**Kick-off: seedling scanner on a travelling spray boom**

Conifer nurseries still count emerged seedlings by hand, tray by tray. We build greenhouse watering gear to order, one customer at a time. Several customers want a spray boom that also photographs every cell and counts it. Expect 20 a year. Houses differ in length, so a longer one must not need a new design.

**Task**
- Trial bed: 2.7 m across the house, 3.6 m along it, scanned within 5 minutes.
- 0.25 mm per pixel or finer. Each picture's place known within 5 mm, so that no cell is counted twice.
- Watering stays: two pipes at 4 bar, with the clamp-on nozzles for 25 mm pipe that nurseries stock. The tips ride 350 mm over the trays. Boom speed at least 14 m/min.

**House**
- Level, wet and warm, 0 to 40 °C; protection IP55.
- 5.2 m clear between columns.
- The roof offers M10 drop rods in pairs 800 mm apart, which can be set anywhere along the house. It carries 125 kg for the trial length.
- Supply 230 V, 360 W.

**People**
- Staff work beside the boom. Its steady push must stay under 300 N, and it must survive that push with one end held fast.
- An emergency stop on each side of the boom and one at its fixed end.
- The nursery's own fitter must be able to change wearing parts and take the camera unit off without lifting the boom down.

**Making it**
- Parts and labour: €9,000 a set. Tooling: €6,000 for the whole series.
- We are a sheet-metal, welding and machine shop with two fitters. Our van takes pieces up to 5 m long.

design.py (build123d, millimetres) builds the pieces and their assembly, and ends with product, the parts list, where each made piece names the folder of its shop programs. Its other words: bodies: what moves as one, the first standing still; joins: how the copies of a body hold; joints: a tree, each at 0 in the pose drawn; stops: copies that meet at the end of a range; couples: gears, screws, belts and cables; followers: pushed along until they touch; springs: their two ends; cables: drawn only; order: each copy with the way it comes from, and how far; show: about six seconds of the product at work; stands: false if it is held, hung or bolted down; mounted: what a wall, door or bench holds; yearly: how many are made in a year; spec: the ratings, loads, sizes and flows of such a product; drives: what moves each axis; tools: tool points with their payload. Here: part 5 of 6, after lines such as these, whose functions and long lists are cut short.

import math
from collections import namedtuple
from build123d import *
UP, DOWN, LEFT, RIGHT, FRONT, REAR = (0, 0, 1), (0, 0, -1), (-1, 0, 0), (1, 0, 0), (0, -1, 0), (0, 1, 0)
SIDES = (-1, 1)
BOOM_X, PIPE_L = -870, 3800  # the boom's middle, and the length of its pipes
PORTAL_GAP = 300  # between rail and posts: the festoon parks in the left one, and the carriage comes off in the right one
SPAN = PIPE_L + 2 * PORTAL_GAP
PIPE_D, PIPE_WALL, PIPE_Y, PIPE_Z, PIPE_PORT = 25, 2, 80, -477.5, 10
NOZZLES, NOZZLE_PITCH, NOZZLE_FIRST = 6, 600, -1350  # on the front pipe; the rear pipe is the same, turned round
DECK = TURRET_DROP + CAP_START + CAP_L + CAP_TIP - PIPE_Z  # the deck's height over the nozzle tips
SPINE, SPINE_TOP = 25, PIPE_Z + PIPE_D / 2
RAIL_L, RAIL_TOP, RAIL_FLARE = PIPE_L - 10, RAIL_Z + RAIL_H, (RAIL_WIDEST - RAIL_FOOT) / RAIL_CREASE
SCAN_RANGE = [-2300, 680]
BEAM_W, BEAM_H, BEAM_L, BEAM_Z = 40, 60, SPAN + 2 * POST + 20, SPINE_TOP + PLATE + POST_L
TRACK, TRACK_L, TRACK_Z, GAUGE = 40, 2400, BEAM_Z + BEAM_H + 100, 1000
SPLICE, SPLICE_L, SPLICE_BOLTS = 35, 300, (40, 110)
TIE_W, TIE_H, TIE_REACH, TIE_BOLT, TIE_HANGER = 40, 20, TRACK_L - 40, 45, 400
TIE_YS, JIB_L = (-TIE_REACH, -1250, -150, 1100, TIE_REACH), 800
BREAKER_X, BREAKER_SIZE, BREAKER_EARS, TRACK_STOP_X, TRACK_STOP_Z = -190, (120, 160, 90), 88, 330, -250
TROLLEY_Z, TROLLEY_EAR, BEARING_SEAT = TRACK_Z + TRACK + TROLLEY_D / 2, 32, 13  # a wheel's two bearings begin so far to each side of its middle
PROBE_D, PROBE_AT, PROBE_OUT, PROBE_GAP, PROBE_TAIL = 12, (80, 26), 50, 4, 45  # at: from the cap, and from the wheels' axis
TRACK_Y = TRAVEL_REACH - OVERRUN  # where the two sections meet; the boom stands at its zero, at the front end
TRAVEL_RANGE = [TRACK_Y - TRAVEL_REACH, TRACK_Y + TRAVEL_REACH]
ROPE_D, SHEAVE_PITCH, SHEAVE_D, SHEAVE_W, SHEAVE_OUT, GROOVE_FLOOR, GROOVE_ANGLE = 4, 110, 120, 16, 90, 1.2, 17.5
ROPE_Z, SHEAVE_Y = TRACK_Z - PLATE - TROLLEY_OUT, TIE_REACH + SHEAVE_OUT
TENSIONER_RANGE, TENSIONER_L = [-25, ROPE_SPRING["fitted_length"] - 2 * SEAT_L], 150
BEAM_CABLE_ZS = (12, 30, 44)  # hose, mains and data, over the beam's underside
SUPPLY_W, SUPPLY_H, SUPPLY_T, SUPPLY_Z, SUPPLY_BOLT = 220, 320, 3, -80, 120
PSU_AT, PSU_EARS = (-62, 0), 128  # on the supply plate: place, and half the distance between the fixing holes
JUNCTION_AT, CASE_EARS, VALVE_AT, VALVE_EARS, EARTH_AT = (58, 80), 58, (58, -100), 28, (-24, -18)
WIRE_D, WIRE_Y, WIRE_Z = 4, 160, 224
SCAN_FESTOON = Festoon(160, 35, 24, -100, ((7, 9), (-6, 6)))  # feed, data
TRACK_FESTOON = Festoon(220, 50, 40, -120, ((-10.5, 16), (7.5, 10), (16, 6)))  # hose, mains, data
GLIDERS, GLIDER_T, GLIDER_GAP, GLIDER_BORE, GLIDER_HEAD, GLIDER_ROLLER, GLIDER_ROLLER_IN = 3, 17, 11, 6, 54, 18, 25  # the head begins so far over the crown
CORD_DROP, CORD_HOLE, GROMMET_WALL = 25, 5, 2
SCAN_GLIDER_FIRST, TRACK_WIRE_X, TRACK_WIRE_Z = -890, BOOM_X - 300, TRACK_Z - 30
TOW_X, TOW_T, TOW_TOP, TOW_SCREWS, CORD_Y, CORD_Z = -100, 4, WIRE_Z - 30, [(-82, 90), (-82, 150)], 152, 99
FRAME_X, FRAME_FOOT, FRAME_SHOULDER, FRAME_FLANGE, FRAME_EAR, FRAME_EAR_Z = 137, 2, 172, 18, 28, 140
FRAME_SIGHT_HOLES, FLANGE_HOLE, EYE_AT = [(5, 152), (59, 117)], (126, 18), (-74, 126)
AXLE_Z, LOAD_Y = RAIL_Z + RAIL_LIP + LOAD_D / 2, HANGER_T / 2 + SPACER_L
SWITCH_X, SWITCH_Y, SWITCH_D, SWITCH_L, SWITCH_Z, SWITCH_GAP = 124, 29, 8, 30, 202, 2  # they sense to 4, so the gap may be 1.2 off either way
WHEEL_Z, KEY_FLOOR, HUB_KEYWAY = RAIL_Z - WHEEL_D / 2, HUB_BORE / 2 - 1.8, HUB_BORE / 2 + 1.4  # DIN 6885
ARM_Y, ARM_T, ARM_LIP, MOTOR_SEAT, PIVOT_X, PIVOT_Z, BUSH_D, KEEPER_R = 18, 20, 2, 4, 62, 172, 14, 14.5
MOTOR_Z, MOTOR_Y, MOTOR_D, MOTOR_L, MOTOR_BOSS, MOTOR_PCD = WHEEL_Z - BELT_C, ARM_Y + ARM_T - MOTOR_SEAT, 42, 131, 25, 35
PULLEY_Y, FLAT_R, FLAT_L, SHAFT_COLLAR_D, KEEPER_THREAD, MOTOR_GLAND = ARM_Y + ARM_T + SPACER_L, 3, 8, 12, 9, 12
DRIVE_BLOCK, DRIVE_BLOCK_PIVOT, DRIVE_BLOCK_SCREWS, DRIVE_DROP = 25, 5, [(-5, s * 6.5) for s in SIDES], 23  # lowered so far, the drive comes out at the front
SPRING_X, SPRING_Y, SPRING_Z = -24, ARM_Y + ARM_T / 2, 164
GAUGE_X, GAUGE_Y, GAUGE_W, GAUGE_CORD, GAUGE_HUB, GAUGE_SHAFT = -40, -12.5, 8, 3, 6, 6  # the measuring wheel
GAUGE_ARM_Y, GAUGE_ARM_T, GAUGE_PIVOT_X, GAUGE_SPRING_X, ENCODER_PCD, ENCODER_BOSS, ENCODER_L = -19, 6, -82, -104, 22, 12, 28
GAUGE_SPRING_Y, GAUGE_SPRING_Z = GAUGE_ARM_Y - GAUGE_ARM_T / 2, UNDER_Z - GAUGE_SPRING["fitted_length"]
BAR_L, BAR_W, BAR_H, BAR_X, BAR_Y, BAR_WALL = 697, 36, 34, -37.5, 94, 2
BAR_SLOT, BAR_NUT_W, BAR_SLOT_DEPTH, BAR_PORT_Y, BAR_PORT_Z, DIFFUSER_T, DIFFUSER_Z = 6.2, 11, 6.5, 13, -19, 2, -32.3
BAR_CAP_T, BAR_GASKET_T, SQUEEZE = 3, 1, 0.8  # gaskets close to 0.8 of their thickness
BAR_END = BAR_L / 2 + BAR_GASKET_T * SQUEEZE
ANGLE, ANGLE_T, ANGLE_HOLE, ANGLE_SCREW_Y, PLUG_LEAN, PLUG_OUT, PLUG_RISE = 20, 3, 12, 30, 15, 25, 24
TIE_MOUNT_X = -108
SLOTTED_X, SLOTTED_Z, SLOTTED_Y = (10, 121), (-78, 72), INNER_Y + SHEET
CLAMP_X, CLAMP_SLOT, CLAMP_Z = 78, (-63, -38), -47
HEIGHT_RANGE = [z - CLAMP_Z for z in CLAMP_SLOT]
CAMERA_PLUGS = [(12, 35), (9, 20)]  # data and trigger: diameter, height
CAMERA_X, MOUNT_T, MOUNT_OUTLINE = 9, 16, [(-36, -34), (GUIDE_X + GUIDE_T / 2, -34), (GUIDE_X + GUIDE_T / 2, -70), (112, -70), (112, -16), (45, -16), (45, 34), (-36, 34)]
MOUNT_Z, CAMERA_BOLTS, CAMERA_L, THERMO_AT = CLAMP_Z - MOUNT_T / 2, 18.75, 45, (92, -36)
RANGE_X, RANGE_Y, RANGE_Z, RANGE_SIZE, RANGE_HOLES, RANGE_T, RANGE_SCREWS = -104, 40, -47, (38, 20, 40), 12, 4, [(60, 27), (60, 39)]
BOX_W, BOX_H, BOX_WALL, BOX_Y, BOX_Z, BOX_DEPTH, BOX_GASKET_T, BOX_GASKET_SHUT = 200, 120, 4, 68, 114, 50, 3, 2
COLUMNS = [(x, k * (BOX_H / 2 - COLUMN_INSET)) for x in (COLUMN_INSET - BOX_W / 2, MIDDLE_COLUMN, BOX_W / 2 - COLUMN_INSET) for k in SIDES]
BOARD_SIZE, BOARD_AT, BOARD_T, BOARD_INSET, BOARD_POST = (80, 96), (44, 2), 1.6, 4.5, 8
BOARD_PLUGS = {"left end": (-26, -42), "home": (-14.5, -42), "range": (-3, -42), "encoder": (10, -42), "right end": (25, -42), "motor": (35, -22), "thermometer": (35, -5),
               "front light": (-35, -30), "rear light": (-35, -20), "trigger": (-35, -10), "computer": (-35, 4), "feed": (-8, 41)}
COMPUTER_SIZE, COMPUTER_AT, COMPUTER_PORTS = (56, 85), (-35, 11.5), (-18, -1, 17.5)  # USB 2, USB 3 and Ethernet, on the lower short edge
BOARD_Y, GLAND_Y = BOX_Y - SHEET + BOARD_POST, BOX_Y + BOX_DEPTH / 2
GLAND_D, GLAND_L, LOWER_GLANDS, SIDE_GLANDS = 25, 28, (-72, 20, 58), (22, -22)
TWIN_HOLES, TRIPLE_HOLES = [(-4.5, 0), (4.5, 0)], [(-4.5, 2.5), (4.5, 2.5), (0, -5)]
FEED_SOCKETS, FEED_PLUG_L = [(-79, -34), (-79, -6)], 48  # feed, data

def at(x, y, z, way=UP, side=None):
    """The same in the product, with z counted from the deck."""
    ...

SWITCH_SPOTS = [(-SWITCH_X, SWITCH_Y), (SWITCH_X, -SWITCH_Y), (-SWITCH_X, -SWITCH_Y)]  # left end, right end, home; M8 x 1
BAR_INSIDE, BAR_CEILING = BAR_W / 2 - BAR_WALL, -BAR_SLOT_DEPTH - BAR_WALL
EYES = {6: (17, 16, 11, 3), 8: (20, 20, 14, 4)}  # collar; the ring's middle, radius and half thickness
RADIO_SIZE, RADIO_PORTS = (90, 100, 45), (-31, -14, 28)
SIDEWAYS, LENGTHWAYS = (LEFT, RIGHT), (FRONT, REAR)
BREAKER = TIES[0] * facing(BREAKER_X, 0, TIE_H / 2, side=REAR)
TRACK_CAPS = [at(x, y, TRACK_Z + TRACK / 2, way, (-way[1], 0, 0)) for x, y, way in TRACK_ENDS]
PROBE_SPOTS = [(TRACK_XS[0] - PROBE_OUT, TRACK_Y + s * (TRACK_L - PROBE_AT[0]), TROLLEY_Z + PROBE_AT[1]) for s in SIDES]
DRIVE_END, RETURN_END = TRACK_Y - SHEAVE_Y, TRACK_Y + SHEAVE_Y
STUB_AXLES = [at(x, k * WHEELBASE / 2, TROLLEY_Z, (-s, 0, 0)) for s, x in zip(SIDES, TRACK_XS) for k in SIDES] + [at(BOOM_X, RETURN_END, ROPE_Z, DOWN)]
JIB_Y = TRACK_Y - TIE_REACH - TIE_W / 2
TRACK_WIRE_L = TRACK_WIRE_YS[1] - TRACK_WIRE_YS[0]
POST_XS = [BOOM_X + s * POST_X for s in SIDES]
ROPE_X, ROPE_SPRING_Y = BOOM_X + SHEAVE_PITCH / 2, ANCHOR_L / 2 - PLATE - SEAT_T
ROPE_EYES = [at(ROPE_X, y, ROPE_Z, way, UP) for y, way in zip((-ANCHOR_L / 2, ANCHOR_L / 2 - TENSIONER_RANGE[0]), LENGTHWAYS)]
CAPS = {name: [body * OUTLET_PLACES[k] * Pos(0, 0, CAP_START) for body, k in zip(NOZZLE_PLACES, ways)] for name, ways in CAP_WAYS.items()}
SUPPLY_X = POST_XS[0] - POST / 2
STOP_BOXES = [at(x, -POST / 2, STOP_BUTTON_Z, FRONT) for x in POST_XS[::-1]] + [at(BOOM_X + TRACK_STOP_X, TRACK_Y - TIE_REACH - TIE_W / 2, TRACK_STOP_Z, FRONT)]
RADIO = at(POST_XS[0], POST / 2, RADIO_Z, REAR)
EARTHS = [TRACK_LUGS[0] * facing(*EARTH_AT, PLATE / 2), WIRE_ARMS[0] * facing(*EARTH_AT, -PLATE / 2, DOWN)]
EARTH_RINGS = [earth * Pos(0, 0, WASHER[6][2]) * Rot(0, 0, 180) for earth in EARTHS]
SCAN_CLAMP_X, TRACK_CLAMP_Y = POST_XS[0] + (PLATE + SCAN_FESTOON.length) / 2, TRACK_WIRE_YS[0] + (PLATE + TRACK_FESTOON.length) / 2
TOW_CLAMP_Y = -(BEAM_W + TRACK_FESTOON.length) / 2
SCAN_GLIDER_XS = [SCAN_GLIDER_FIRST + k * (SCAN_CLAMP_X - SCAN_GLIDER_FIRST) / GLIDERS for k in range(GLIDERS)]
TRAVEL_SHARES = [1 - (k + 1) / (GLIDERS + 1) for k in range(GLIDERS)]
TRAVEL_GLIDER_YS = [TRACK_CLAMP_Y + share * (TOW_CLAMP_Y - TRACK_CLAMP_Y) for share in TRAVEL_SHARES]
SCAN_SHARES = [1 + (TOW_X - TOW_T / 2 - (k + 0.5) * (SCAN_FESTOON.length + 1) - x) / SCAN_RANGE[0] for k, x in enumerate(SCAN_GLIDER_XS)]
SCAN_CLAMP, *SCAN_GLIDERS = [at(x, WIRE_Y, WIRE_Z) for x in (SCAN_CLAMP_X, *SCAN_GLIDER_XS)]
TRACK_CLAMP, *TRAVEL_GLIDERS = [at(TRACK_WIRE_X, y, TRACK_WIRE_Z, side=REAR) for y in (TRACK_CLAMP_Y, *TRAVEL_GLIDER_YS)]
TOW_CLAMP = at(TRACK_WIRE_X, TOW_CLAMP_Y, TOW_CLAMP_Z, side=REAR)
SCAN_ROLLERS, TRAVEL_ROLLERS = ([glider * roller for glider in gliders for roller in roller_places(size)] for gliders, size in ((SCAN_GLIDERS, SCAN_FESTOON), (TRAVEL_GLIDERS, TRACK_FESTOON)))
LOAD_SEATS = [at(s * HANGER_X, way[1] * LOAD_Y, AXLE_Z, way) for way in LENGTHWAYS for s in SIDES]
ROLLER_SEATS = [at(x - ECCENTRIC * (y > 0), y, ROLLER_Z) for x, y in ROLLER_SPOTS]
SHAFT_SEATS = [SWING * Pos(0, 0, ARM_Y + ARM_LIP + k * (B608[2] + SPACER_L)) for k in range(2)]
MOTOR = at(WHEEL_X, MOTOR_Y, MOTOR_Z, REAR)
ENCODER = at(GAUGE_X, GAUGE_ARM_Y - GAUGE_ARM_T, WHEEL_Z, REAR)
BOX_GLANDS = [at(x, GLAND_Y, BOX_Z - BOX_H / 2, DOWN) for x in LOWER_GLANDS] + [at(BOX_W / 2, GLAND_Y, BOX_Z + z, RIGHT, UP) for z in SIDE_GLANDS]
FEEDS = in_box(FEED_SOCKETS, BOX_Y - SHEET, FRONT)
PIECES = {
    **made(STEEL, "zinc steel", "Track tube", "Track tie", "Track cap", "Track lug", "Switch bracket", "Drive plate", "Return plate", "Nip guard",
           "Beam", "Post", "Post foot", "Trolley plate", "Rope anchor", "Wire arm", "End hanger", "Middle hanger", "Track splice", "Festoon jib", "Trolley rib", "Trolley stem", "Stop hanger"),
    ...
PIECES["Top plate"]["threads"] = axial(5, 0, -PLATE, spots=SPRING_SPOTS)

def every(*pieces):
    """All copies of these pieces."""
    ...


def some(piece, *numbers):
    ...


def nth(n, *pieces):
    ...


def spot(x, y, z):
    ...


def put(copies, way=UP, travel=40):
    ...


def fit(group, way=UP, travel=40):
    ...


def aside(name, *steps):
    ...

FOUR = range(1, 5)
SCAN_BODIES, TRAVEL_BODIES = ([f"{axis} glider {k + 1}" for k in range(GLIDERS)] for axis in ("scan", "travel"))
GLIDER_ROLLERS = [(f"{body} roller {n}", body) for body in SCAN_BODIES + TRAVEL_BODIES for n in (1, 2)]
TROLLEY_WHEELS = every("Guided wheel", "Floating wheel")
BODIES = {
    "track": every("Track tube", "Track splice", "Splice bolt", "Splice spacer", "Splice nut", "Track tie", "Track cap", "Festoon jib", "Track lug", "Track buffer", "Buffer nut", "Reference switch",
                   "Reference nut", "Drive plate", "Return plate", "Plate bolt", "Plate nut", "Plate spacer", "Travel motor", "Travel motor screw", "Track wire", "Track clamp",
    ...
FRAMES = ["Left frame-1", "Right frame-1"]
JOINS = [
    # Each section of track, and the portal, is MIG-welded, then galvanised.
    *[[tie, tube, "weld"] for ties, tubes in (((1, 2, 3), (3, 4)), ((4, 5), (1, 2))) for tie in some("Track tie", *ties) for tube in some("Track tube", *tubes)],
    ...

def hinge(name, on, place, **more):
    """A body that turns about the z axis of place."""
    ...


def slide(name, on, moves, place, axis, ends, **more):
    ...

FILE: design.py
JOINTS = [
    slide("travel", "track", "boom", spot(BOOM_X, 0, TROLLEY_Z), REAR, TRAVEL_RANGE),
    slide("scan", "boom", "carriage", spot(0, 0, AXLE_Z), RIGHT, SCAN_RANGE),
    slide("camera height", "carriage", "camera", spot(CLAMP_X, SLOTTED_Y, CLAMP_Z), UP, HEIGHT_RANGE, holds_by=["Clamp screw-1", "Slotted bracket-1"]),
    hinge("drive sheave", "track", at(BOOM_X, DRIVE_END, TRACK_Z)), hinge("return sheave", "track", at(BOOM_X, RETURN_END, ROPE_Z)),
    slide("rope tensioner", "boom", "rope tensioner", spot(ROPE_X, ROPE_SPRING_Y, ROPE_Z), REAR, TENSIONER_RANGE, holds_by="load"),
    *[hinge(f"trolley wheel {n}", "boom", axle) for n, axle in zip(FOUR, STUB_AXLES)],
    *[hinge(f"load wheel {n}", "carriage", seat) for n, seat in zip(FOUR, LOAD_SEATS)],
    *[hinge(f"guide roller {n}", "carriage", seat) for n, seat in zip(FOUR, ROLLER_SEATS)],
    # The two arms have the ranges that they work in on the rail; off it they swing further
    hinge("swing arm", "carriage", at(PIVOT_X, SPRING_Y, PIVOT_Z, REAR), range=[-1, 1]),
    hinge("drive wheel", "swing arm", SHAFT_SEATS[0]), hinge("motor shaft", "swing arm", MOTOR),
    hinge("measuring arm", "carriage", at(GAUGE_PIVOT_X, GAUGE_SPRING_Y, PIVOT_Z, FRONT), range=[-2, 2]),
    hinge("measuring wheel", "measuring arm", ENCODER),
    *[slide(body, "boom", body, spot(x, WIRE_Y, WIRE_Z), RIGHT, [share * end for end in SCAN_RANGE]) for body, x, share in zip(SCAN_BODIES, SCAN_GLIDER_XS, SCAN_SHARES)],
    *[slide(body, "track", body, spot(TRACK_WIRE_X, y, TRACK_WIRE_Z), REAR, [share * end for end in TRAVEL_RANGE]) for body, y, share in zip(TRAVEL_BODIES, TRAVEL_GLIDER_YS, TRAVEL_SHARES)],
    *[hinge(roller, glider, place) for (roller, glider), place in zip(GLIDER_ROLLERS, SCAN_ROLLERS + TRAVEL_ROLLERS)],
]


def rolls(body, joint, wheel, way):
    return {"follows": body, "drive": joint, "between": [way, wheel], "friction": True}


def towed(body, joint, ratio):
    return {"follows": body, "drive": joint, "ratio": ratio, "cable": True}


COUPLES = [
    rolls("drive wheel", "scan", "Tyre-1", "Rail-1"),
    {"follows": "motor shaft", "drive": "drive wheel", "between": ["Pulley-2", "Pulley-1"], "belt": "Belt-1"},
    rolls("measuring wheel", "scan", "Measuring tyre-1", "Rail-1"),
    *[rolls(f"load wheel {n}", "scan", f"Load wheel-{n}", "Rail-1") for n in FOUR],
    *[rolls(f"guide roller {n}", "scan", f"Guide roller-{n}", "Rail-1") for n in FOUR],
    *[rolls(f"trolley wheel {n}", "travel", wheel, f"Track tube-{(n + 5) // 2}") for n, wheel in zip(FOUR, TROLLEY_WHEELS)],
    *[towed(sheave, "travel", math.degrees(2 / SHEAVE_PITCH)) for sheave in ("drive sheave", "return sheave")],
    *[towed(body, "scan", share) for body, share in zip(SCAN_BODIES, SCAN_SHARES)],
    *[towed(body, "travel", share) for body, share in zip(TRAVEL_BODIES, TRAVEL_SHARES)],
    *[rolls(roller, glider, copy, "Festoon wire-1" if glider in SCAN_BODIES else "Track wire-1") for (roller, glider), copy in zip(GLIDER_ROLLERS, every("Glider roller", "Track glider roller"))],
]

# ---------------------------------------------------------------- cables, hoses and ropes

BLACK_LEAD, GREY_LEAD, CORD, HOSE = "black rubber", "#a4a7a8 plastic", "#dfe2de plastic", "#20302a plastic"
EARTH_LEAD = "#9db52c plastic"


def lay(d, finish, *way, r=500):
    """A cable along corners, which it rounds as widely as it can, to r at most. A name sets the body; a fourth item, the heading at that point."""
    marks = []
    for item in way:
        if isinstance(item, str):
            body = item
        else:
            marks.append((body, Vector(spot(*item[:3])), item[3:]))
    legs = [b[1] - a[1] for a, b in zip(marks, marks[1:])]
    sharp = [0, *(0 if mark[2] else math.tan(math.radians(u.get_angle(v)) / 2) for mark, u, v in zip(marks[1:], legs, legs[1:])), 0]
    room = [leg.length / max(a + b, 1e-9) for leg, a, b in zip(legs, sharp, sharp[1:])]
    through = []
    for k, (body, point, heading) in enumerate(marks):
        before, after = legs[max(k - 1, 0)].normalized(), legs[min(k, len(legs) - 1)].normalized()
        cut = sharp[k] * min(r, *room[max(k - 1, 0):k + 1])
        for place, along in ((point - before * cut, before), (point + after * cut, after)):
            if not through or (place - Vector(through[-1][1])).length > d:
                through.append([body, [round(v, 2) for v in place], [round(v, 3) for v in (Vector(heading[0]).normalized() if heading else along)]])
    return {"d": d, "finish": finish, "through": through}


def tie(body, x, ys, zs, finish=BLACK_LEAD):
    """A cable tie round what lies between ys and zs."""
    return strap(body, at(x, sum(ys) / 2, sum(zs) / 2, RIGHT), ys[1] - ys[0], zs[1] - zs[0], finish)


def strap(body, place, w, h, finish=BLACK_LEAD):
    """The same about the z axis of place."""
    return lay(1.5, finish, body, *[on(place, x, y, 0) for x, y in ((1, h / 2), (w / 2, h / 2), (w / 2, -h / 2), (-w / 2, -h / 2), (-w / 2, h / 2), (-1, h / 2))], r=6)


def on(place, x, y, z):
    """A point of a placed piece."""
    return tuple((place * Pos(x, y, z)).position - Vector(0, 0, DECK))


def hose_clip(place):
    """A stainless ear clip round a hose on its tail, about the z axis of place."""
    return lay(1.2, "stainless steel", "boom", *[on(place, x, y, 0) for x, y in ((8.6, 1), (8.6, 8.6), (-8.6, 8.6), (-8.6, -8.6), (8.6, -8.6), (8.6, -1))])


def headed(place, x, y, z, slope=0):
    """A point of a placed piece, with a heading that rises from its x axis by slope."""
    return *on(place, x, y, z), tuple((place * Rot(0, -slope, 0)).x_axis.direction)


def festoon(size, lane, saddles, sag, last):
    """Up onto the fixed saddle, and over each of the others with a loop before it; it leaves the last one sloping down by last."""
    (y, d), way = size.lanes[lane], []
    r, centre = size.radius + d / 2, size.crown - size.radius
    half = (saddles[1][1].position - saddles[0][1].position).length / 2
    for k, (body, place) in enumerate(saddles):
        way += [body, headed(place, -half, y, size.crown - sag)] if k else [body]
        for turn in (-60 if k else -90, 0, 60 if k < len(saddles) - 1 else last):
            way.append(headed(place, r * math.sin(math.radians(turn)), y, centre + r * math.cos(math.radians(turn)), -turn))
    return way


def tow_cord(size, saddles, sag):
    z, half, way = size.crown - size.radius - CORD_DROP, (saddles[1][1].position - saddles[0][1].position).length / 2, []
    for k, (body, place) in enumerate(saddles):
        way += [body, *[headed(place, -half, 0, z - sag)] * (k > 0), headed(place, -8, 0, z), headed(place, 8, 0, z)]
    return way


def under_saddle(size, lane, place, side, drop):
    """Where a cable hangs plumb from one side of a saddle."""
    y, d = size.lanes[lane]
    return on(place, side * (size.radius + d / 2), y, size.crown - size.radius - drop)


def parked_loops(y, r, top, length):
    """Over each saddle of the track's festoon at the radius r, with a loop of that length hanging plumb between them."""
    half = (TOW_CLAMP_Y - TRACK_CLAMP_Y) / (GLIDERS + 1) / 2
    low, way = top - r - (length - math.pi * half) / 2, []
    for k, (body, place) in enumerate(TRACK_SADDLES):
        before = [headed(place, -half, y, low + r - half), headed(place, -r, y, low, 90)] * (k > 0)
        over = [headed(place, r * math.sin(math.radians(turn)), y, top - r + r * math.cos(math.radians(turn)), -turn) for turn in (-90, 0, 90)]
        way += [body, *before, *over, *[headed(place, r, y, low, -90)] * (k <= GLIDERS)]
    return way


def track_festoon(lane):
    """A loop is 1400 long and the cord's 1250, of which 1240 are drawn out; parked, the loops hang clear ahead of the carriage."""
    y, d = TRACK_FESTOON.lanes[lane]
    return parked_loops(y, TRACK_FESTOON.radius + d / 2, TRACK_FESTOON.crown + d / 2, 1400)


def along_jib(lane):
    """Along the jib, round its end and under the lug."""
    x, y, low = under_saddle(TRACK_FESTOON, lane, TRACK_CLAMP, -1, 80)
    top, end = TRACK_Z + TIE_H + TRACK_FESTOON.lanes[lane][1] / 2, JIB_Y - JIB_L - 60
    return [(x, JIB_Y - 260, top), (x, end, top), (x, end, low), (x, y, low)]


def along_beam(lane, past):
    """Down from the towing clamp, by the trolley's stem, and along the beam's front to so far past the left post."""
    face, z = -(BEAM_W + TRACK_FESTOON.lanes[lane][1]) / 2, BEAM_Z + BEAM_CABLE_ZS[lane]
    x, y, low = under_saddle(TRACK_FESTOON, lane, TOW_CLAMP, 1, 120 - BEAM_CABLE_ZS[lane])
    return ["boom", (x, y, low), (x - 300, y, low), (BEAM_TIES[0] + 80, face, z), (SUPPLY_X - past, face, z)]


def scan_festoon(lane):
    """A loop is 1050 long and the cord's 950, of which 930 are drawn out; so the cord takes the pull."""
    return [under_saddle(SCAN_FESTOON, lane, SCAN_CLAMP, -1, 80), *festoon(SCAN_FESTOON, lane, SCAN_SADDLES, 350, 30)]


def tow_loops(y, rise):
    """The two loops that hang from the tow cord."""
    return [(-790, y, 86 + rise, (1, 0, -0.6)), "carriage", (-699, y, 24 + rise, (1, 0, -0.85)), (-577, y, -53 + rise, RIGHT), (-475, y, 2 + rise, (1, 0, 0.85)), (-395, y, 44 + rise / 2, RIGHT),
            (-282, y, 2 + rise, (1, 0, -0.65)), (-165, y, -52 + rise, (1, -0.1, 0))]


def plug(name):
    """A lead's end in its plug on the control board, and the corner over it."""
    x, z = BOARD_AT[0] + BOARD_PLUGS[name][0], BOX_Z + BOARD_AT[1] - BOARD_PLUGS[name][1]
    return ["carriage", (x, BOARD_Y + BOARD_T + 7, z), (x, BOX_Y + BOX_DEPTH - 12, z)]


def out_below(name, k):
    """Through one of the seven holes in the floor's glands."""
    gland, hole = [(gland, hole) for gland, spots in zip(BOX_GLANDS, (TRIPLE_HOLES, TWIN_HOLES, TWIN_HOLES)) for hole in spots][k]
    return [*plug(name), *[on(gland, *hole, z) for z in (-30, -8, GLAND_L, GLAND_L + 17)]]


def out_right(k):
    """Through a side gland, and in an arch down to the coil."""
    gland, hole, reach = BOX_GLANDS[3 + k // 2], TWIN_HOLES[1 - k % 2], (286, 272, 256, 244)[k]
    return [*[on(gland, *hole, z) for z in (-35, -8, GLAND_L + 13, 90)], (reach - 30, 85, 169 - 26 * k), (reach, 65, 75 - 7 * k), (226 - 4 * k, 30, 42 - 4 * k)]


def coil_up(k, corners):
    """Spare length, which lies on the bars in turns of eight corners."""
    def corner(n):
        turn, grow = math.radians(202.5 + 45 * n), 1.08 - 0.035 * k - 0.012 * n
        return COIL_X + COIL_RADII[0] * grow * math.cos(turn), COIL_RADII[1] * grow * math.sin(turn), 42 - 6 * k - 1.6 * n - 7 * math.cos(turn + k)

    return [corner(n) for n in range(corners)]


def into_bar(side):
    """The neck of a bar's angled plug, and the corner over it."""
    lean = math.radians(PLUG_LEAN)
    return [(BAR_X + BAR_END + BAR_CAP_T + PLUG_OUT - 1 + up * math.sin(lean), side * BAR_Y, BAR_PORT_Z + up * math.cos(lean)) for up in (PLUG_RISE + 20, PLUG_RISE)]


def to_camera(k):
    z = MOUNT_Z + MOUNT_T + CAMERA_PLUGS[k][1]
    return [(215 - 12 * k, -25, 12), (185 - 18 * k, -42, -40), (134, -45, -76 - 2 * k), (85, -56, -84), "camera", (-22, -58, -103 + 9 * k), (-54 + 7 * k, -52, -72), (-56 + 6 * k, 0, z), (CAMERA_X - 28.5, 0, z)]


def on_supply(unit_at, across, up, deep):
    return SUPPLY_X - SUPPLY_T - deep, -unit_at[0] - across, SUPPLY_Z + unit_at[1] + up


def hang(start, end, rise):
    """An arch between two outlets that look up."""
    z = max(start[2], end[2]) + rise
    return ["boom", start, (*start[:2], z), (*end[:2], z), end]


COIL_X, COIL_RADII = 288, (76, 100)
SCAN_SADDLES = [("boom", SCAN_CLAMP), *zip(SCAN_BODIES[::-1], SCAN_GLIDERS[::-1])]
TRACK_SADDLES = [("track", TRACK_CLAMP), *zip(TRAVEL_BODIES[::-1], TRAVEL_GLIDERS[::-1]), ("boom", TOW_CLAMP)]
FEED_LANE_Y, BEAM_TIES = WIRE_Y + SCAN_FESTOON.lanes[0][0], (-1800, -2170, -2540, -2910)
TERMINALS = BOOM_X + 95, DRIVE_END - 30, TRACK_Z + 96  # the face of the travel motor's terminal box
SLACK_Z, STOP_LEAD_TIES, STOP_LEAD_END = SPINE_TOP - SPINE - 6, [-2960, -2600, -1900, -1200, -130, 190], 1150
PORTS_Z = BOX_Z + COMPUTER_AT[1] - COMPUTER_SIZE[1] / 2 - 10  # where the leads leave the computer's plugs


def radio_port(k, drop):
    """A gland of the access point, and the corner under it."""
    return [on(RADIO, RADIO_PORTS[k], RADIO_SIZE[1] / 2 + 16 + y, RADIO_SIZE[2] / 2) for y in (0, drop)]


def computer_port(k, y):
    return [(COMPUTER_AT[0] + COMPUTER_PORTS[k], depth, PORTS_Z) for depth in (BOARD_Y + 14, y)]


def into_feed(k):
    return [on(FEEDS[k], 0, 0, FEED_PLUG_L + z) for z in (45, 0)]


def to_inverter(k):
    x, y, z = TERMINALS
    return [(x - 120, y + 11 * k, z), (x, y + 11 * k, z)]


def from_probe(k):
    x, y, z = PROBE_SPOTS[k]
    return ["track", (x - PROBE_TAIL, y, z), (x - PROBE_TAIL - 16, y, z), (x - 24, TRACK_Y + SIDES[k] * (TRACK_L + 28), z - 12 * (k + 1))]


def rope_eye(k):
    """A thimble eye through an eye bolt."""
    return [on(ROPE_EYES[k], 0, y, EYES[8][1] + 8 + z) for y, z in ((3, 85), (22, 0), (-22, 0), (0, 90), (0, 120))]


def round_sheave(body, y, s):
    """Half a turn of rope, in the front sheave's groove for s = -1."""
    def point(degrees):
        cos, sin = math.cos(math.radians(degrees)), math.sin(math.radians(degrees))
        return BOOM_X - s * SHEAVE_PITCH / 2 * cos, y + s * SHEAVE_PITCH / 2 * sin, ROPE_Z, (s * sin, s * cos, 0)

    return ["track", point(0), point(45), body, point(90), "track", point(135), point(180)]


def switch_lead(k):
    return [(*SWITCH_SPOTS[k], SWITCH_Z - SWITCH_L - drop) for drop in (24, 0)]


# 230 V, 6 A: from the house to the inlet of the 30 mA breaker on the track; from there to the safety relay beside it, to the travel motor's inverter, and through
#   the track festoon and the junction box on the left post to the supply. Track and portal each have an earth stud; motor and supply are earthed through their leads.
# 24 V, 10 A: from the supply to the junction box's 7.5 A fuse; from there to the access point, and through the black festoon (7 x 1 mm2, two cores a pole) and its plug
#   to the control board. There four fuses feed: the scan motor (4 A; through the stop relay and the DRV8874 bridge, which limits it to 2.9 A and has a suppressor diode); the two bars (2.5 A; 0.85 A
#   and a MOSFET each); the sensors, the three switches and the 5 V converter (2 A); and the stop loop (0.5 A), whose return feeds the relay's coil and the water valve (0.25 A, a MOSFET).
# 5 V, 3 A: microcontroller, computer, camera (by USB) and the two encoders.
# Inputs: both encoders, home switch, range sensor, thermometer and the stop loop's state go to the microcontroller, which triggers camera and bars.
#   Home trips 29 before the left buffer. An end switch trips 10 before its own; its gate then brakes the bridge for that direction only, so the carriage can drive off it.
#   The travel encoder and both switches on the track go to the inverter. These switches stop the boom 35 before its buffers, and the front one gives its zero.
# Data: Ethernet runs from the computer through the grey festoon to the access point, and on through the track festoon to the inverter.
#   Jobs come in and pictures go out by the access point's antenna.
# Stop: there is a button on each post and one on the track. One contact of each lies in the loop of the safety relay, which stays dropped until its reset button is pressed.
#   It opens the inverter's safe-torque-off loop and the board's stop loop, in which the second contacts on the posts lie too: both drives stop and the water shuts.
CABLES = [
    # Haul rope, stainless, 7 x 19
    lay(ROPE_D, "stainless steel", "boom", *rope_eye(0), *round_sheave("drive sheave", DRIVE_END, -1), *round_sheave("return sheave", RETURN_END, 1), "rope tensioner", *rope_eye(1)[::-1]),
    # The track's switches; the rear one's lead runs through the tubes, under the splice's bolts
    lay(4, BLACK_LEAD, *from_probe(0), (TRACK_WIRE_X, TRACK_Y - TRACK_L - 40, TERMINALS[2] + 14), *to_inverter(2), r=40),
    lay(4, BLACK_LEAD, *from_probe(1), *[on(TRACK_CAPS[2], 0, y, z) for y, z in ((0, 30), (0, -5), (-10, -30))], *[on(TRACK_CAPS[0], 0, y, z) for y, z in ((-10, -30), (0, -5), (0, 30))],
        (TRACK_WIRE_X, TRACK_Y - TRACK_L - 50, TERMINALS[2] + 14), *to_inverter(1), r=40),
    # Water: from the house's tap to the valve, and on to each pipe
    lay(16, HOSE, "track", under_saddle(TRACK_FESTOON, 0, TRACK_CLAMP, -1, 200), *track_festoon(0), *along_beam(0, 45), (SUPPLY_X - 45, -28, 270), (SUPPLY_X - 23, -132, 100),
        (SUPPLY_X - 23, -132, -45), on_supply(VALVE_AT, 22, 75, 20), on_supply(VALVE_AT, 22, 46, 20), on_supply(VALVE_AT, 22, 24, 20), r=80),
    *[lay(16, HOSE, "boom", on_supply(VALVE_AT, -s * 22, -24, 20), on_supply(VALVE_AT, -s * 22, -46, 20), on_supply(VALVE_AT, -s * 22, -100, 20), (SUPPLY_X - 23, s * PIPE_Y, PIPE_Z + 110), (SUPPLY_X - 23, s * PIPE_Y, PIPE_Z),
          (BOOM_X - PIPE_L / 2 - 32, s * PIPE_Y, PIPE_Z), (BOOM_X - PIPE_L / 2 - 10, s * PIPE_Y, PIPE_Z)) for s in SIDES],
    *[hose_clip(at(*on_supply(VALVE_AT, across, up, 20))) for across, up in ((22, 33), (22, -33), (-22, -33))],
    *[hose_clip(at(BOOM_X - PIPE_L / 2 - 19, s * PIPE_Y, PIPE_Z, LEFT)) for s in SIDES],
    # Mains with earth, and the stop loops: 5 x 1.5 mm2 to the inverter, 7 x 1 mm2 to the boom
    lay(10, BLACK_LEAD, "track", on(BREAKER, -BREAKER_SIZE[0] / 2, -30, 45), on(BREAKER, -140, -30, 45), *to_inverter(-2)),
    lay(10, BLACK_LEAD, "track", on(BREAKER, -BREAKER_SIZE[0] / 2, 30, 35), on(BREAKER, -140, 30, 35), *along_jib(1), *track_festoon(1), *along_beam(1, 70), (SUPPLY_X - 70, -25, 300),
        on_supply(JUNCTION_AT, 30, 130, 55), on_supply(JUNCTION_AT, 30, 50, 55), r=60),
    lay(7, BLACK_LEAD, *hang(on_supply(JUNCTION_AT, -30, 50, 55), on_supply(PSU_AT, -18, 120, 20), 60)),
    lay(7, BLACK_LEAD, *hang(on_supply(PSU_AT, 18, 120, 20), on_supply(JUNCTION_AT, -30, 50, 20), 35)),
    lay(4, BLACK_LEAD, "boom", on_supply(JUNCTION_AT, 0, -50, 58), on_supply(VALVE_AT, 0, 16, 58)),
    lay(4, BLACK_LEAD, "boom", *radio_port(1, 90), on_supply(JUNCTION_AT, -60, 220, 40), on_supply(JUNCTION_AT, -15, 120, 63), on_supply(JUNCTION_AT, -15, 50, 63)),
    # Earth, 2.5 mm2
    lay(3.4, EARTH_LEAD, "track", on(EARTH_RINGS[0], 15, 0, 2), on(EARTH_RINGS[0], 55, 0, 2), on(EARTHS[0], -55, 58, 2), *[(TRACK_WIRE_X - TIE_W / 2 - 2, JIB_Y - y, TRACK_Z + 10) for y in (JIB_L - 90, 150)],
        on(BREAKER, -30, 140, 45), on(BREAKER, -30, BREAKER_SIZE[1] / 2, 45)),
    lay(3.4, EARTH_LEAD, "boom", on(EARTH_RINGS[1], 15, 0, 2), on(EARTH_RINGS[1], 55, 0, 2), on(EARTHS[1], -110, 0, 40), on_supply(JUNCTION_AT, -12, 150, 35), on_supply(JUNCTION_AT, -12, 50, 35)),
    # Stop buttons: the right one's lead runs along the spine
    lay(8, BLACK_LEAD, "boom", on_supply(JUNCTION_AT, -36, -50, 56), (SUPPLY_X - 59, -10, PIPE_Z - 60), (STOP_LEAD_TIES[0] - 80, 0, SLACK_Z - 20),
        *[point for a, b in zip(STOP_LEAD_TIES, STOP_LEAD_TIES[1:]) for point in ((a, 0, SLACK_Z, RIGHT), ((a + b) / 2, 0, SLACK_Z - (b - a - 300) / 10, RIGHT))],
        (STOP_LEAD_TIES[-1], 0, SLACK_Z, RIGHT), (430, -10, SLACK_Z - 58, (1, 0, -0.2)), (720, -20, SLACK_Z - 80, RIGHT), (STOP_LEAD_END, 0, SLACK_Z, RIGHT), (POST_XS[1] - 90, -30, SLACK_Z, (1, -0.3, 0)),
        (POST_XS[1] + 20, -46, SLACK_Z + 90, UP), on(STOP_BOXES[0], 20, -34, 26), r=60),
    lay(8, BLACK_LEAD, "boom", on_supply(JUNCTION_AT, 12, 50, 12), on_supply(JUNCTION_AT, 12, 120, 12), on(STOP_BOXES[1], -20, -110, 26), on(STOP_BOXES[1], -20, -34, 26)),
    lay(8, BLACK_LEAD, "track", *[on(STOP_BOXES[2], 0, up, deep) for up, deep in ((34, 26), (70, 26), (130, 6), (TRACK_Z + 90 - TRACK_STOP_Z, 6))], on(BREAKER, 30, -380, 60), on(BREAKER, 30, -BREAKER_SIZE[1] / 2, 60), r=60),
    # The black and the grey festoon, the data lead to the inverter, and the two tow cords
    lay(9, BLACK_LEAD, "boom", on_supply(JUNCTION_AT, 0, 50, 50), on_supply(JUNCTION_AT, 0, 150, 50), (SUPPLY_X - 53, FEED_LANE_Y, 150), (SUPPLY_X - 53, FEED_LANE_Y, 9), *scan_festoon(0),
        *tow_loops(CORD_Y, 0), (-90, 142, -52), (-68, 60, -48), (-72, -30, -48), *into_feed(0)),
    lay(6, GREY_LEAD, "boom", *radio_port(2, 375), *scan_festoon(1), *tow_loops(CORD_Y - 7, 4), (-120, 130, -46), (-130, 70, -46), (-172, 20, -30), (-160, -35, 55), (-152, -62, 102),
        (-125, -84, 98), (-85, -66, 104), *into_feed(1), r=80),
    lay(6, GREY_LEAD, "track", *to_inverter(0)[::-1], (TRACK_WIRE_X + 60, *TERMINALS[1:]), *along_jib(2), *track_festoon(2), *along_beam(2, 100),
        on(RADIO, -120, -50, RADIO_SIZE[2] / 2), on(RADIO, -120, 126, RADIO_SIZE[2] / 2), *radio_port(0, 60)[::-1], r=60),
    lay(4, CORD, *tow_cord(SCAN_FESTOON, SCAN_SADDLES, 285), "carriage", (-470, CORD_Y, 53), (-391, CORD_Y, 52), (TOW_X - 8, CORD_Y, CORD_Z), (TOW_X + 8, CORD_Y, CORD_Z), r=200),
    lay(4, CORD, *parked_loops(0, 30, TRACK_FESTOON.crown - TRACK_FESTOON.radius - CORD_DROP, 1250)),
    *[tie("carriage", x, (CORD_Y - 12, CORD_Y + 7), (low, high), CORD) for x, low, high in ((-475, -7, 13), (-410, 36, 56), (-380, 35, 58))],
    *[tie("carriage", COIL_X + 8, ys, zs) for ys, zs in (((-103, -80), (8, 47)), ((76, 100), (9, 40)))],
    *[tie("boom", x, (-BEAM_W / 2 - 18, BEAM_W / 2 + 3), (BEAM_Z - 3, BEAM_Z + BEAM_H + 3)) for x in BEAM_TIES],
    *[tie("boom", x, (-SPINE / 2 - 1, SPINE / 2 + 1), (SLACK_Z - 5, SPINE_TOP + 3)) for x in (*STOP_LEAD_TIES, STOP_LEAD_END)],

    *[strap("track", at(TRACK_WIRE_X - 2, JIB_Y - y, TRACK_Z + 14, FRONT), TIE_W + 10, TIE_H + 14) for y in (300, JIB_L - 120)],
    *[strap("track", at(BOOM_X + TRACK_STOP_X, TRACK_Y - TIE_REACH - 5, z), TIE_H + 6, TIE_W + 16) for z in (-50, 250, 550)],
    strap("carriage", at(TIE_MOUNT_X + 9.5, -BAR_Y, 9, RIGHT), 14, 12),
    # Out of the box's floor: three switches, range sensor, encoder, motor with its encoder, thermometer
    lay(4, GREY_LEAD, *out_below("home", 0), (-70, 20, 16), (-95, -20, 20), (-150, -45, 45), (-FRAME_X - 16, EYE_AT[0], 90), (-FRAME_X - 16, EYE_AT[0], 152), (-150, -36, 148), *switch_lead(2)),
    lay(4, BLACK_LEAD, *out_below("left end", 1), (-66, 15, 30), (-SWITCH_X, 15, 80), *switch_lead(0)),
    lay(4, BLACK_LEAD, *out_below("range", 2), (-50, 60, 10), (-60, RANGE_Y - 10, 18), (RANGE_X, RANGE_Y - 10, 18), (RANGE_X, RANGE_Y - 10, RANGE_Z + RANGE_SIZE[2])),
    lay(4, BLACK_LEAD, *out_below("encoder", 3), (-25, 20, 24), (GAUGE_X, -44, 60), "measuring arm", (GAUGE_X, -44, WHEEL_Z - 35), (GAUGE_X, -44, WHEEL_Z - 15)),
    lay(5, "#55595a plastic", *out_below("motor", 4), (20, 20, 24), (-25, -60, 18), (-70, -BAR_Y, 10), (TIE_MOUNT_X - 6, -BAR_Y, 10), (TIE_MOUNT_X - 6, -BAR_Y, 60), "swing arm",
        *[on(MOTOR, -MOTOR_D / 2 - MOTOR_GLAND - x, 0, MOTOR_GLAND - MOTOR_L) for x in (50, 0)]),
    lay(4, BLACK_LEAD, *out_below("thermometer", 5), (60, 20, 30), "camera", (*THERMO_AT, 20), (*THERMO_AT, MOUNT_Z + MOUNT_T + 16)),
    lay(4, BLACK_LEAD, *out_below("right end", 6), (105, 20, 30), (SWITCH_X, -SWITCH_Y, 90), *switch_lead(1)),
    # Out of its side: both bars, and the camera's trigger and data
    lay(5, BLACK_LEAD, *plug("front light"), *out_right(0), *coil_up(0, 10), *into_bar(-1)),
    lay(5, BLACK_LEAD, *plug("rear light"), *out_right(1), *coil_up(1, 13), *into_bar(1)),
    lay(5, BLACK_LEAD, *plug("trigger"), *out_right(2), *coil_up(2, 8), *to_camera(1)),
    lay(5, BLACK_LEAD, "carriage", *computer_port(1, BOX_Y + 36), *out_right(3), *coil_up(3, 8), *to_camera(0)),
    # From the two sockets to the board and the computer
    lay(6, BLACK_LEAD, "carriage", on(FEEDS[0], 0, 0, -14), on(FEEDS[0], 0, 0, -46), (10, BOX_Y + 44, PORTS_Z + 14), plug("feed")[2], plug("feed")[1]),
    lay(4, GREY_LEAD, "carriage", on(FEEDS[1], 0, 0, -14), on(FEEDS[1], 0, 0, -40), *computer_port(2, BOX_Y + 38)[::-1]),
    # 5 V and serial line to the computer's header; both poles from each bar's socket to its strip
    lay(3, GREY_LEAD, *plug("computer"), *[(COMPUTER_AT[0] + 3.5 - COMPUTER_SIZE[0] / 2, y, BOX_Z + 35) for y in (BOX_Y + BOX_DEPTH - 12, BOARD_Y + 10)]),
    *[lay(1.2, colour, "carriage", (BAR_X + BAR_END - 3, s * BAR_Y + y, BAR_PORT_Z), (BAR_X + BAR_END - 16, s * BAR_Y + 2 * y, BAR_PORT_Z), (BAR_X + BAR_END - 16, s * BAR_Y + 2 * y, BAR_CEILING - 1.6))
      for s in SIDES for y, colour in ((-2.5, "red plastic"), (2.5, "black plastic"))],
]


def on_stub(n):
    """A wheel with its two bearings, or the return sheave with its one, on its axle."""
    way = STUB_AXLES[n - 1].z_axis.direction
    bearings = [(2 * n - 1, -way), (2 * n, way)] if n in FOUR else [(9, way)]
    return [aside(f"wheel {n}", put([[*TROLLEY_WHEELS, "Return sheave-1"][n - 1]]), *[put(nth(k, "Stub bearing inner", "Stub bearing outer"), side) for k, side in bearings]),
            aside(f"stub {n}", put([every("Trolley axle", "Stub axle")[n - 1]]), fit(f"wheel {n}", way, 70), put(nth(n, "Stub circlip"), way),
                  *[put(nth(n, "Wheel guard"), DOWN, 60)] * (n in FOUR))]


def festoon_steps(wire, piece, n, way, length):
    """Gliders are run on over the wire's bare end, and its second stud is crimped on."""
    gliders = [put([f"{piece}-{k}", *some(f"{piece} roller", 2 * k - 1, 2 * k)], way, length) for k in range(GLIDERS, 0, -1)]
    return [put([wire]), *gliders, put(nth(n, "Wire stud"), way)]


def stop_station(n):
    two = (2 * n - 1, 2 * n)
    return [put(nth(n, "Stop box", "Stop button"), FRONT), put(some("Stop box screw", *two), FRONT, 60), put(some("Stop box spacer", *two), REAR, 60), put(some("Stop box nut", *two), REAR)]


def splice_bolts(k):
    pieces = (("Splice spacer", 1), ("Splice bolt", 1), ("Splice nut", -1))
    return [put(some(piece, n, n + 1), (s * outside, 0, 0), 60) for n, s in zip((4 * k + 1, 4 * k + 3), SIDES) for piece, outside in pieces]


def on_axle(n):
    way = LENGTHWAYS[n > 2]
    return [put(nth(n, "Spacer"), way), aside(f"load wheel {n}", put(nth(n, "Load wheel")), put(nth(n, "Wheel bearing inner", "Wheel bearing outer"), (0, -way[1], 0))),
            fit(f"load wheel {n}", way), put(nth(n, "Axle circlip"), way)]


def frame_steps(k):
    inward = SIDEWAYS[1 - k]
    two = (2 * k + 1, 2 * k + 2)
    return [aside(f"frame {k}", put([FRAMES[k]]), put(some("Frame clinch nut", *two), DOWN, 10), put(some("Angle clinch nut", *two), inward, 10),
                  put(some("Cover standoff", *two), REAR, 20), put(some("Cover standoff", *(n + 4 for n in two)), FRONT, 20)), fit(f"frame {k}", SIDEWAYS[k])]


def bar_steps(n):
    """The glass is slid in dry, and its silicone is run along both grooves afterwards."""
    nuts = some("Slot nut", *((1, 2, 5, 6, 7) if n == 1 else (3, 4)))
    return [aside(f"bar {n}", put(nth(n, "Bar body")), put(nth(n, "LED strip"), RIGHT, BAR_L), put(nth(n, "Diffuser"), RIGHT, BAR_L), put(nuts, RIGHT, BAR_L),
                  put(nth(n, "Bar gasket"), LEFT), put(nth(n, "Bar cap"), LEFT), put(some("Bar cap screw", 2 * n - 1, 2 * n), LEFT),
                  put(nth(n + 2, "Bar gasket"), RIGHT), put(nth(n, "Socket cap"), RIGHT), put(some("Bar cap screw", 2 * n + 3, 2 * n + 4), RIGHT), put(nth(n, "Bar socket"), RIGHT)),
            fit(f"bar {n}", DOWN), put(nth(n, "Plug nut", "Plug"), RIGHT)]


def pipe_steps(n):
    steps = [put(nth(n, "Spray pipe")), *[put(nth(k, "Nozzle body", "Nozzle screw"), RIGHT, PIPE_L) for k in range(NOZZLES * (n - 1) + 1, NOZZLES * n + 1)[::SIDES[n == 1]]]]
    for name, places in CAPS.items():
        steps.append(put(some(name, *range(NOZZLES * (n - 1) + 1, NOZZLES * n + 1)), places[NOZZLES * (n - 1)].z_axis.direction, 20))
    return [aside(f"pipe {n}", *steps, put(nth(n, "Pipe inlet"), LEFT), put(nth(n, "Pipe cap"), RIGHT)), fit(f"pipe {n}", DOWN, 80)]


DRIVE_STEPS = [
    put(["Swing arm-1"]), put(["Pivot bush-1"], REAR), put(nth(5, "Wheel bearing inner", "Wheel bearing outer"), REAR), put(["Bearing ring-1", "Spacer-5"], REAR),
    put(nth(6, "Wheel bearing inner", "Wheel bearing outer"), REAR), put(every("Keeper washer"), REAR), put(every("Keeper screw"), REAR),
    aside("tyred hub", put(["Wheel hub-1"]), put(["Tyre-1"], FRONT)),
    aside("wheel shaft", put(["Drive shaft-1"]), put(["Wheel key-1"], RIGHT), fit("tyred hub", FRONT), put(["Hub circlip-1"], FRONT)), fit("wheel shaft", FRONT, 60),
    put(["Spacer-6"], REAR), put(["Scan motor-1", "Scan motor shaft-1"], FRONT), put(every("Motor screw"), REAR),
    put(every("Pulley"), REAR), put(every("Pulley screw"), RIGHT, 15),
    {"put": ["Belt-1"], "in_place": "wound"},  # endless: it goes on with the pulleys; the motor is slid down, and its screws are tightened beside and between the runs
]
MEASURING_STEPS = [
    put(["Measuring arm-1"]), put(["Encoder-1", "Encoder shaft-1"], FRONT), put(every("Encoder screw"), REAR),
    aside("tyred wheel", put(["Measuring wheel-1"]), put(["Measuring tyre-1"], REAR)), fit("tyred wheel", REAR), put(["Measuring wheel screw-1"], RIGHT, 15), put(["Measuring spring-1"]),
]
BOX_STEPS = [
    put(["Box base-1"]), put(some("Base clinch nut", 1, 2), RIGHT, 10), put(some("Base clinch nut", 3, 4), LEFT, 10), put(every("Board standoff", "Computer standoff"), FRONT),
    put(every("Feed socket", "Data socket"), FRONT), put(every("Socket nut"), REAR), put(["Control board-1", "Computer-1"], REAR), put(every("Board screw", "Computer screw"), REAR),
    put(every("Box column"), REAR), put(every("Box screw")[:len(COLUMNS)], FRONT), put(["Box gasket-1"], REAR, 60),
    aside("wall", put(["Box wall-1"]), put(["Triple gland-1", *some("Twin gland", 1, 2)], DOWN), put(some("Twin gland", 3, 4), RIGHT), put(["Box vent-1"], LEFT)), fit("wall", REAR, 60),
    put(["Box gasket-2"], REAR), put(["Box lid-1"], REAR), put(every("Box screw")[len(COLUMNS):], REAR),
]
CAMERA_STEPS = [
    put(["Camera mount-1"]), put(["Camera guide-1"], LEFT), put(every("Guide screw"), LEFT), aside("hood", put(["Lens hood-1"]), put(["Window-1"], UP, 60), put(["Hood seal-1"])), fit("hood", DOWN),
    aside("optics", put(["Camera-1"]), put(["Lens-1"], DOWN)), fit("optics", UP, 50), put(every("Camera screw")), put(["Leaf thermometer-1"]),
]
CARRIAGE_STEPS = [
    put(["Top plate-1"]), put(["Drive block-1", "Measuring block-1"], DOWN), put(every("Block screw")),
    put(every("Wheel hanger")), put(every("Hanger screw")), put(every("Hanger nut"), DOWN), put(every("Load axle"), FRONT),
    put(every("Rail wiper")), put(every("Wiper screw")), put(["Spring guide-1"]), *[step for n in FOUR for step in on_axle(n)],
    aside("measuring unit", *MEASURING_STEPS), fit("measuring unit", DOWN, 60), put(["Measuring pivot-1"], FRONT),
    put(every("Limit switch"), DOWN), put(every("Switch nut")),
    put(every("Roller bush", "Eccentric bush")),
    *[step for n in FOUR for step in (aside(f"roller {n}", put(nth(n, "Guide roller")), put(nth(n, "Roller bearing inner", "Roller bearing outer"), DOWN)), fit(f"roller {n}"))],
    put(every("Roller collar")), put(every("Roller bracket")), put(every("Bracket screw")), put(every("Roller bolt"), DOWN, 45), put(every("Roller scraper")), put(every("Roller nut")),
    *frame_steps(0), *frame_steps(1), put(every("Frame screw")), put(["Cable eye-1"], LEFT), put(["Eye nut-1"], RIGHT, 20),
    aside("box", *BOX_STEPS), fit("box", DOWN, 200), put(some("Base screw", 1, 2), LEFT), put(some("Base screw", 3, 4), RIGHT), put(every("Feed plug", "Data plug"), FRONT),
    aside("range finder", put(["Range bracket-1"]), put(every("Range clinch nut"), RIGHT, 10), put(["Range sensor-1"], FRONT), put(every("Range screw"), REAR)),
    fit("range finder", DOWN, 60), put(every("Range bracket screw"), LEFT),
    aside("inner plate", put(["Inner plate-1"]), put(every("Inner clinch nut"), LEFT, 10)),
    aside("sensor head", put(["Slotted bracket-1"]), put(every("Slotted clinch nut"), REAR, 10), fit("inner plate", FRONT), put(every("Slotted screw"), FRONT),
          aside("camera", *CAMERA_STEPS), fit("camera", REAR), put(every("Clamp screw"), FRONT)),
    fit("sensor head", DOWN, 100), put(every("Inner screw"), RIGHT),
    put(["Bar bracket-1"], LEFT), put(["Bar bracket-2"], RIGHT), put(some("Angle screw", 1, 2), LEFT), put(some("Angle screw", 3, 4), RIGHT),
    *bar_steps(1), *bar_steps(2), put(every("Bar washer"), UP, 300), put(["Tie mount-1"]), put(every("Bar screw", "Inner foot screw", "Tie mount screw"), UP, 300),
    # The drive goes in last, from the front; so it comes out for a new belt or tyre with only the front cover off.
    aside("drive", *DRIVE_STEPS), {"put": ["@drive"], "path": [[0, 0, -DRIVE_DROP], [0, -260, 0]]}, put(["Drive pivot-1"], FRONT),
    put(["Spring nut-1"], LEFT, 25), put(["Drive spring-1"], DOWN), put(["Spring washer-1"], DOWN), put(["Spring bolt-1"], DOWN, 70),
    put(["Front cover-1"], FRONT, 90), put(some("Cover screw", *FOUR), FRONT),
]
RAIL_STEPS = [
    put(["Rail-1"]), put(every("Stay bracket", "Middle hanger")), put(some("Rail screw", *range(1, 9), 11, 12)), put(["Stay rod-1"], RIGHT, SPAN),
    put(every("End hanger")), put(some("Rail screw", 9, 10, 13, 14)), put(["Stay screw-1"], LEFT), put(["Stay screw-2"], RIGHT),
    put(["Stop nut-1"], LEFT, 400), put(["End stop-1"], DOWN), put(some("Stop screw", 1, 2), DOWN, 50), put(["Rail buffer-1"], RIGHT),
    put(["End cam-1"], REAR), put(some("Cam screw", 1, 2), REAR), put(["Home cam-1"], FRONT), put(some("Cam screw", 5, 6), FRONT),
]
BOOM_STEPS = [
    put(["Beam-1"]), put(["Trolley plate-1"], LEFT, SPAN / 2), put(["Trolley plate-2"], RIGHT, SPAN / 2), put(every("Trolley stem")), put(every("Trolley rib")), put(["Rope anchor-1"]),
    put(every("Post"), DOWN), put(every("Post foot"), DOWN), put(every("Wire arm"), REAR),
    put(["Rope eye-1"], FRONT), put(["Rope nut-1"], REAR, 20),
    aside("rope spring", put(["Spring seat-1"]), put(["Rope spring-1"], FRONT), put(["Tension seat-1"], FRONT)), fit("rope spring", RIGHT, 60),
    put(["Tension eye-1"], REAR, TENSIONER_L), {"put": ["Rope nut-2"], "path": [[0, -45, 0], [0, 0, 40]]},
    put(["Tow clamp-1"], FRONT), put(every("Tow clamp bolt"), FRONT, 60), put(every("Tow clamp spacer"), REAR, 60), put(some("End clamp nut", 5, 6), REAR),
    put(["Earth stud-2"], RIGHT), put(["Earth washer-2"], LEFT), put(nth(2, "Earth terminal", "Earth sleeve"), LEFT), put(["Earth nut-2"], LEFT),
    aside("rail", *RAIL_STEPS), fit("rail", FRONT, 400), put(every("Beam bolt"), DOWN, 90), put(every("Beam spacer"), UP, 80), put(every("Beam nut")),
    put(["End clamp-1"], RIGHT), put(some("End clamp bolt", 1, 2), RIGHT, 25), put(some("End clamp nut", 1, 2), LEFT),
    aside("festoon", *festoon_steps("Festoon wire-1", "Glider", 1, RIGHT, SPAN)), fit("festoon", UP, 140), put(["Wire nut-1"], LEFT), put(["Wire nut-2"], RIGHT),
    aside("spray bar", put(["Spine-1"]), put(every("Spine spacer"), DOWN), put(every("Clamp spacer")), put(every("Cross clamp")),
          put(every("Spine bolt"), DOWN, 60), *pipe_steps(1), *pipe_steps(2), put(every("U bolt"), DOWN, 70), put(every("Clamp nut"))),
    fit("spray bar", DOWN, 60), put(every("Foot bolt"), DOWN, 50), put(every("Foot nut")),
    aside("supply", put(["Supply plate-1"]), put(every("Supply clinch nut"), RIGHT, 10), put(every("Power supply", "Junction box", "Water valve"), LEFT), put(every("Supply screw"), LEFT)),
    fit("supply", LEFT), put(every("Supply bolt"), LEFT, 60), put(every("Supply spacer"), RIGHT, 60), put(every("Supply nut"), RIGHT),
    *stop_station(1), *stop_station(2),
    put(every("Access point spacer"), REAR, 60), put(["Access point-1"], REAR), put(every("Access point screw"), REAR, 60), put(every("Access point nut"), FRONT),
    # The carriage is lifted into the gap at the right post and run onto the hung rail; it comes off the same way.
    aside("carriage", *CARRIAGE_STEPS), {"put": ["@carriage"], "path": [[BOOM_X + RAIL_L / 2 + 120, 0, 0], [0, 0, -70], [-PORTAL_GAP, 0, 0], [0, -400, 0]]},
    put(["Stop nut-2"], RIGHT, 250), aside("right stop", put(["End stop-2"]), put(["Rail buffer-2"], LEFT), put(["End cam-2"], FRONT), put(some("Cam screw", 3, 4), FRONT)),
    fit("right stop", DOWN), put(some("Stop screw", 3, 4), DOWN, 50),
    aside("rear cover", put(["Rear cover-1"]), put(every("Tow clinch nut"), FRONT, 10), put(["Tow arm-1"], REAR), put(every("Tow screw"), REAR), put(["Cord grommet-1"], LEFT)),
    fit("rear cover", REAR, 150), put(some("Cover screw", 5, 6, 7, 8), REAR),
]
ORDER = [
    put(some("Track tube", 1, 2)), put(some("Track tie", 4, 5)), put(some("Track cap", 3, 4), REAR), put(["Track lug-2"], DOWN), put(["Switch bracket-2"], FRONT),
    put(every("Track splice"), FRONT, SPLICE_L), *splice_bolts(0),
    aside("front section", put(some("Track tube", 3)), put(some("Track tie", 1, 2, 3), RIGHT), put(some("Track tube", 4), RIGHT), put(some("Track cap", 1, 2), FRONT),
          put(["Festoon jib-1"], FRONT), put(["Stop hanger-1"], DOWN), put(["Track lug-1"], DOWN), put(["Switch bracket-1"], REAR)),
    fit("front section", FRONT, SPLICE_L), *splice_bolts(1),
    put(some("Track buffer", 1, 2), REAR), put(some("Track buffer", 3, 4), FRONT), put(some("Buffer nut", 1, 2), FRONT), put(some("Buffer nut", 3, 4), REAR),
    put(["Track grommet-1"], FRONT), put(["Track grommet-2"], REAR), put(every("Reference switch"), RIGHT, 60), put(every("Reference nut"), LEFT, 60),
    put(["Earth stud-1"], REAR), put(["Earth washer-1"], FRONT), put(nth(1, "Earth terminal", "Earth sleeve"), FRONT), put(["Earth nut-1"], FRONT),
    put(["Breaker box-1", "Reset button-1"]), put(every("Breaker screw"), UP, 110), put(every("Breaker spacer"), DOWN), put(every("Breaker nut"), DOWN), *stop_station(3),
    put(["Drive plate-1", "Return plate-1"], DOWN), put(every("Plate bolt"), DOWN, 60), put(every("Plate spacer")), put(every("Plate nut")),
    put(["Travel motor-1", "Travel motor shaft-1"], UP, 120), put(every("Travel motor screw"), DOWN), put(["Drive sheave-1"], DOWN), put(["Sheave washer-1"], DOWN), put(["Sheave screw-1"], DOWN),
    *on_stub(5), fit("stub 5", DOWN), put(["Stub washer-5"]), put(["Stub bolt-5"]),
    put(every("Guard screw", "Rope keeper screw"), UP, 70), put(every("Guard spacer", "Rope keeper"), DOWN, 60), put(every("Nip guard"), DOWN), put(every("Guard nut", "Rope keeper nut"), DOWN),
    aside("track festoon", *festoon_steps("Track wire-1", "Track glider", 2, REAR, TRACK_WIRE_L)), fit("track festoon", RIGHT, 60), put(["Wire nut-3"], FRONT), put(["Wire nut-4"], REAR),
    put(["Track clamp-1"], DOWN, 80), put(some("End clamp bolt", 3, 4), REAR, 25), put(some("End clamp nut", 3, 4), FRONT),
    aside("boom", *BOOM_STEPS), fit("boom", DOWN, 250),
    *[step for n in FOUR for step in (*on_stub(n), fit(f"stub {n}", UP, 100), put(nth(n, "Stub washer"), SIDEWAYS[n > 2]), put(nth(n, "Stub bolt"), SIDEWAYS[n > 2]))],
    *[step for n in FOUR for step in (put(nth(n, "Lift stop"), SIDEWAYS[n < 3], 80), put(nth(n, "Lift stop bolt"), SIDEWAYS[n < 3], 80), put(nth(n, "Lift stop nut"), SIDEWAYS[n > 2]))],
]

product = {
    "name": "Greenhouse seedling scanner on a travelling spray boom",
    "yearly": 20,
    "pieces": PIECES,
    "bodies": BODIES,
    "joins": JOINS,
    "joints": JOINTS,
    "couples": COUPLES,
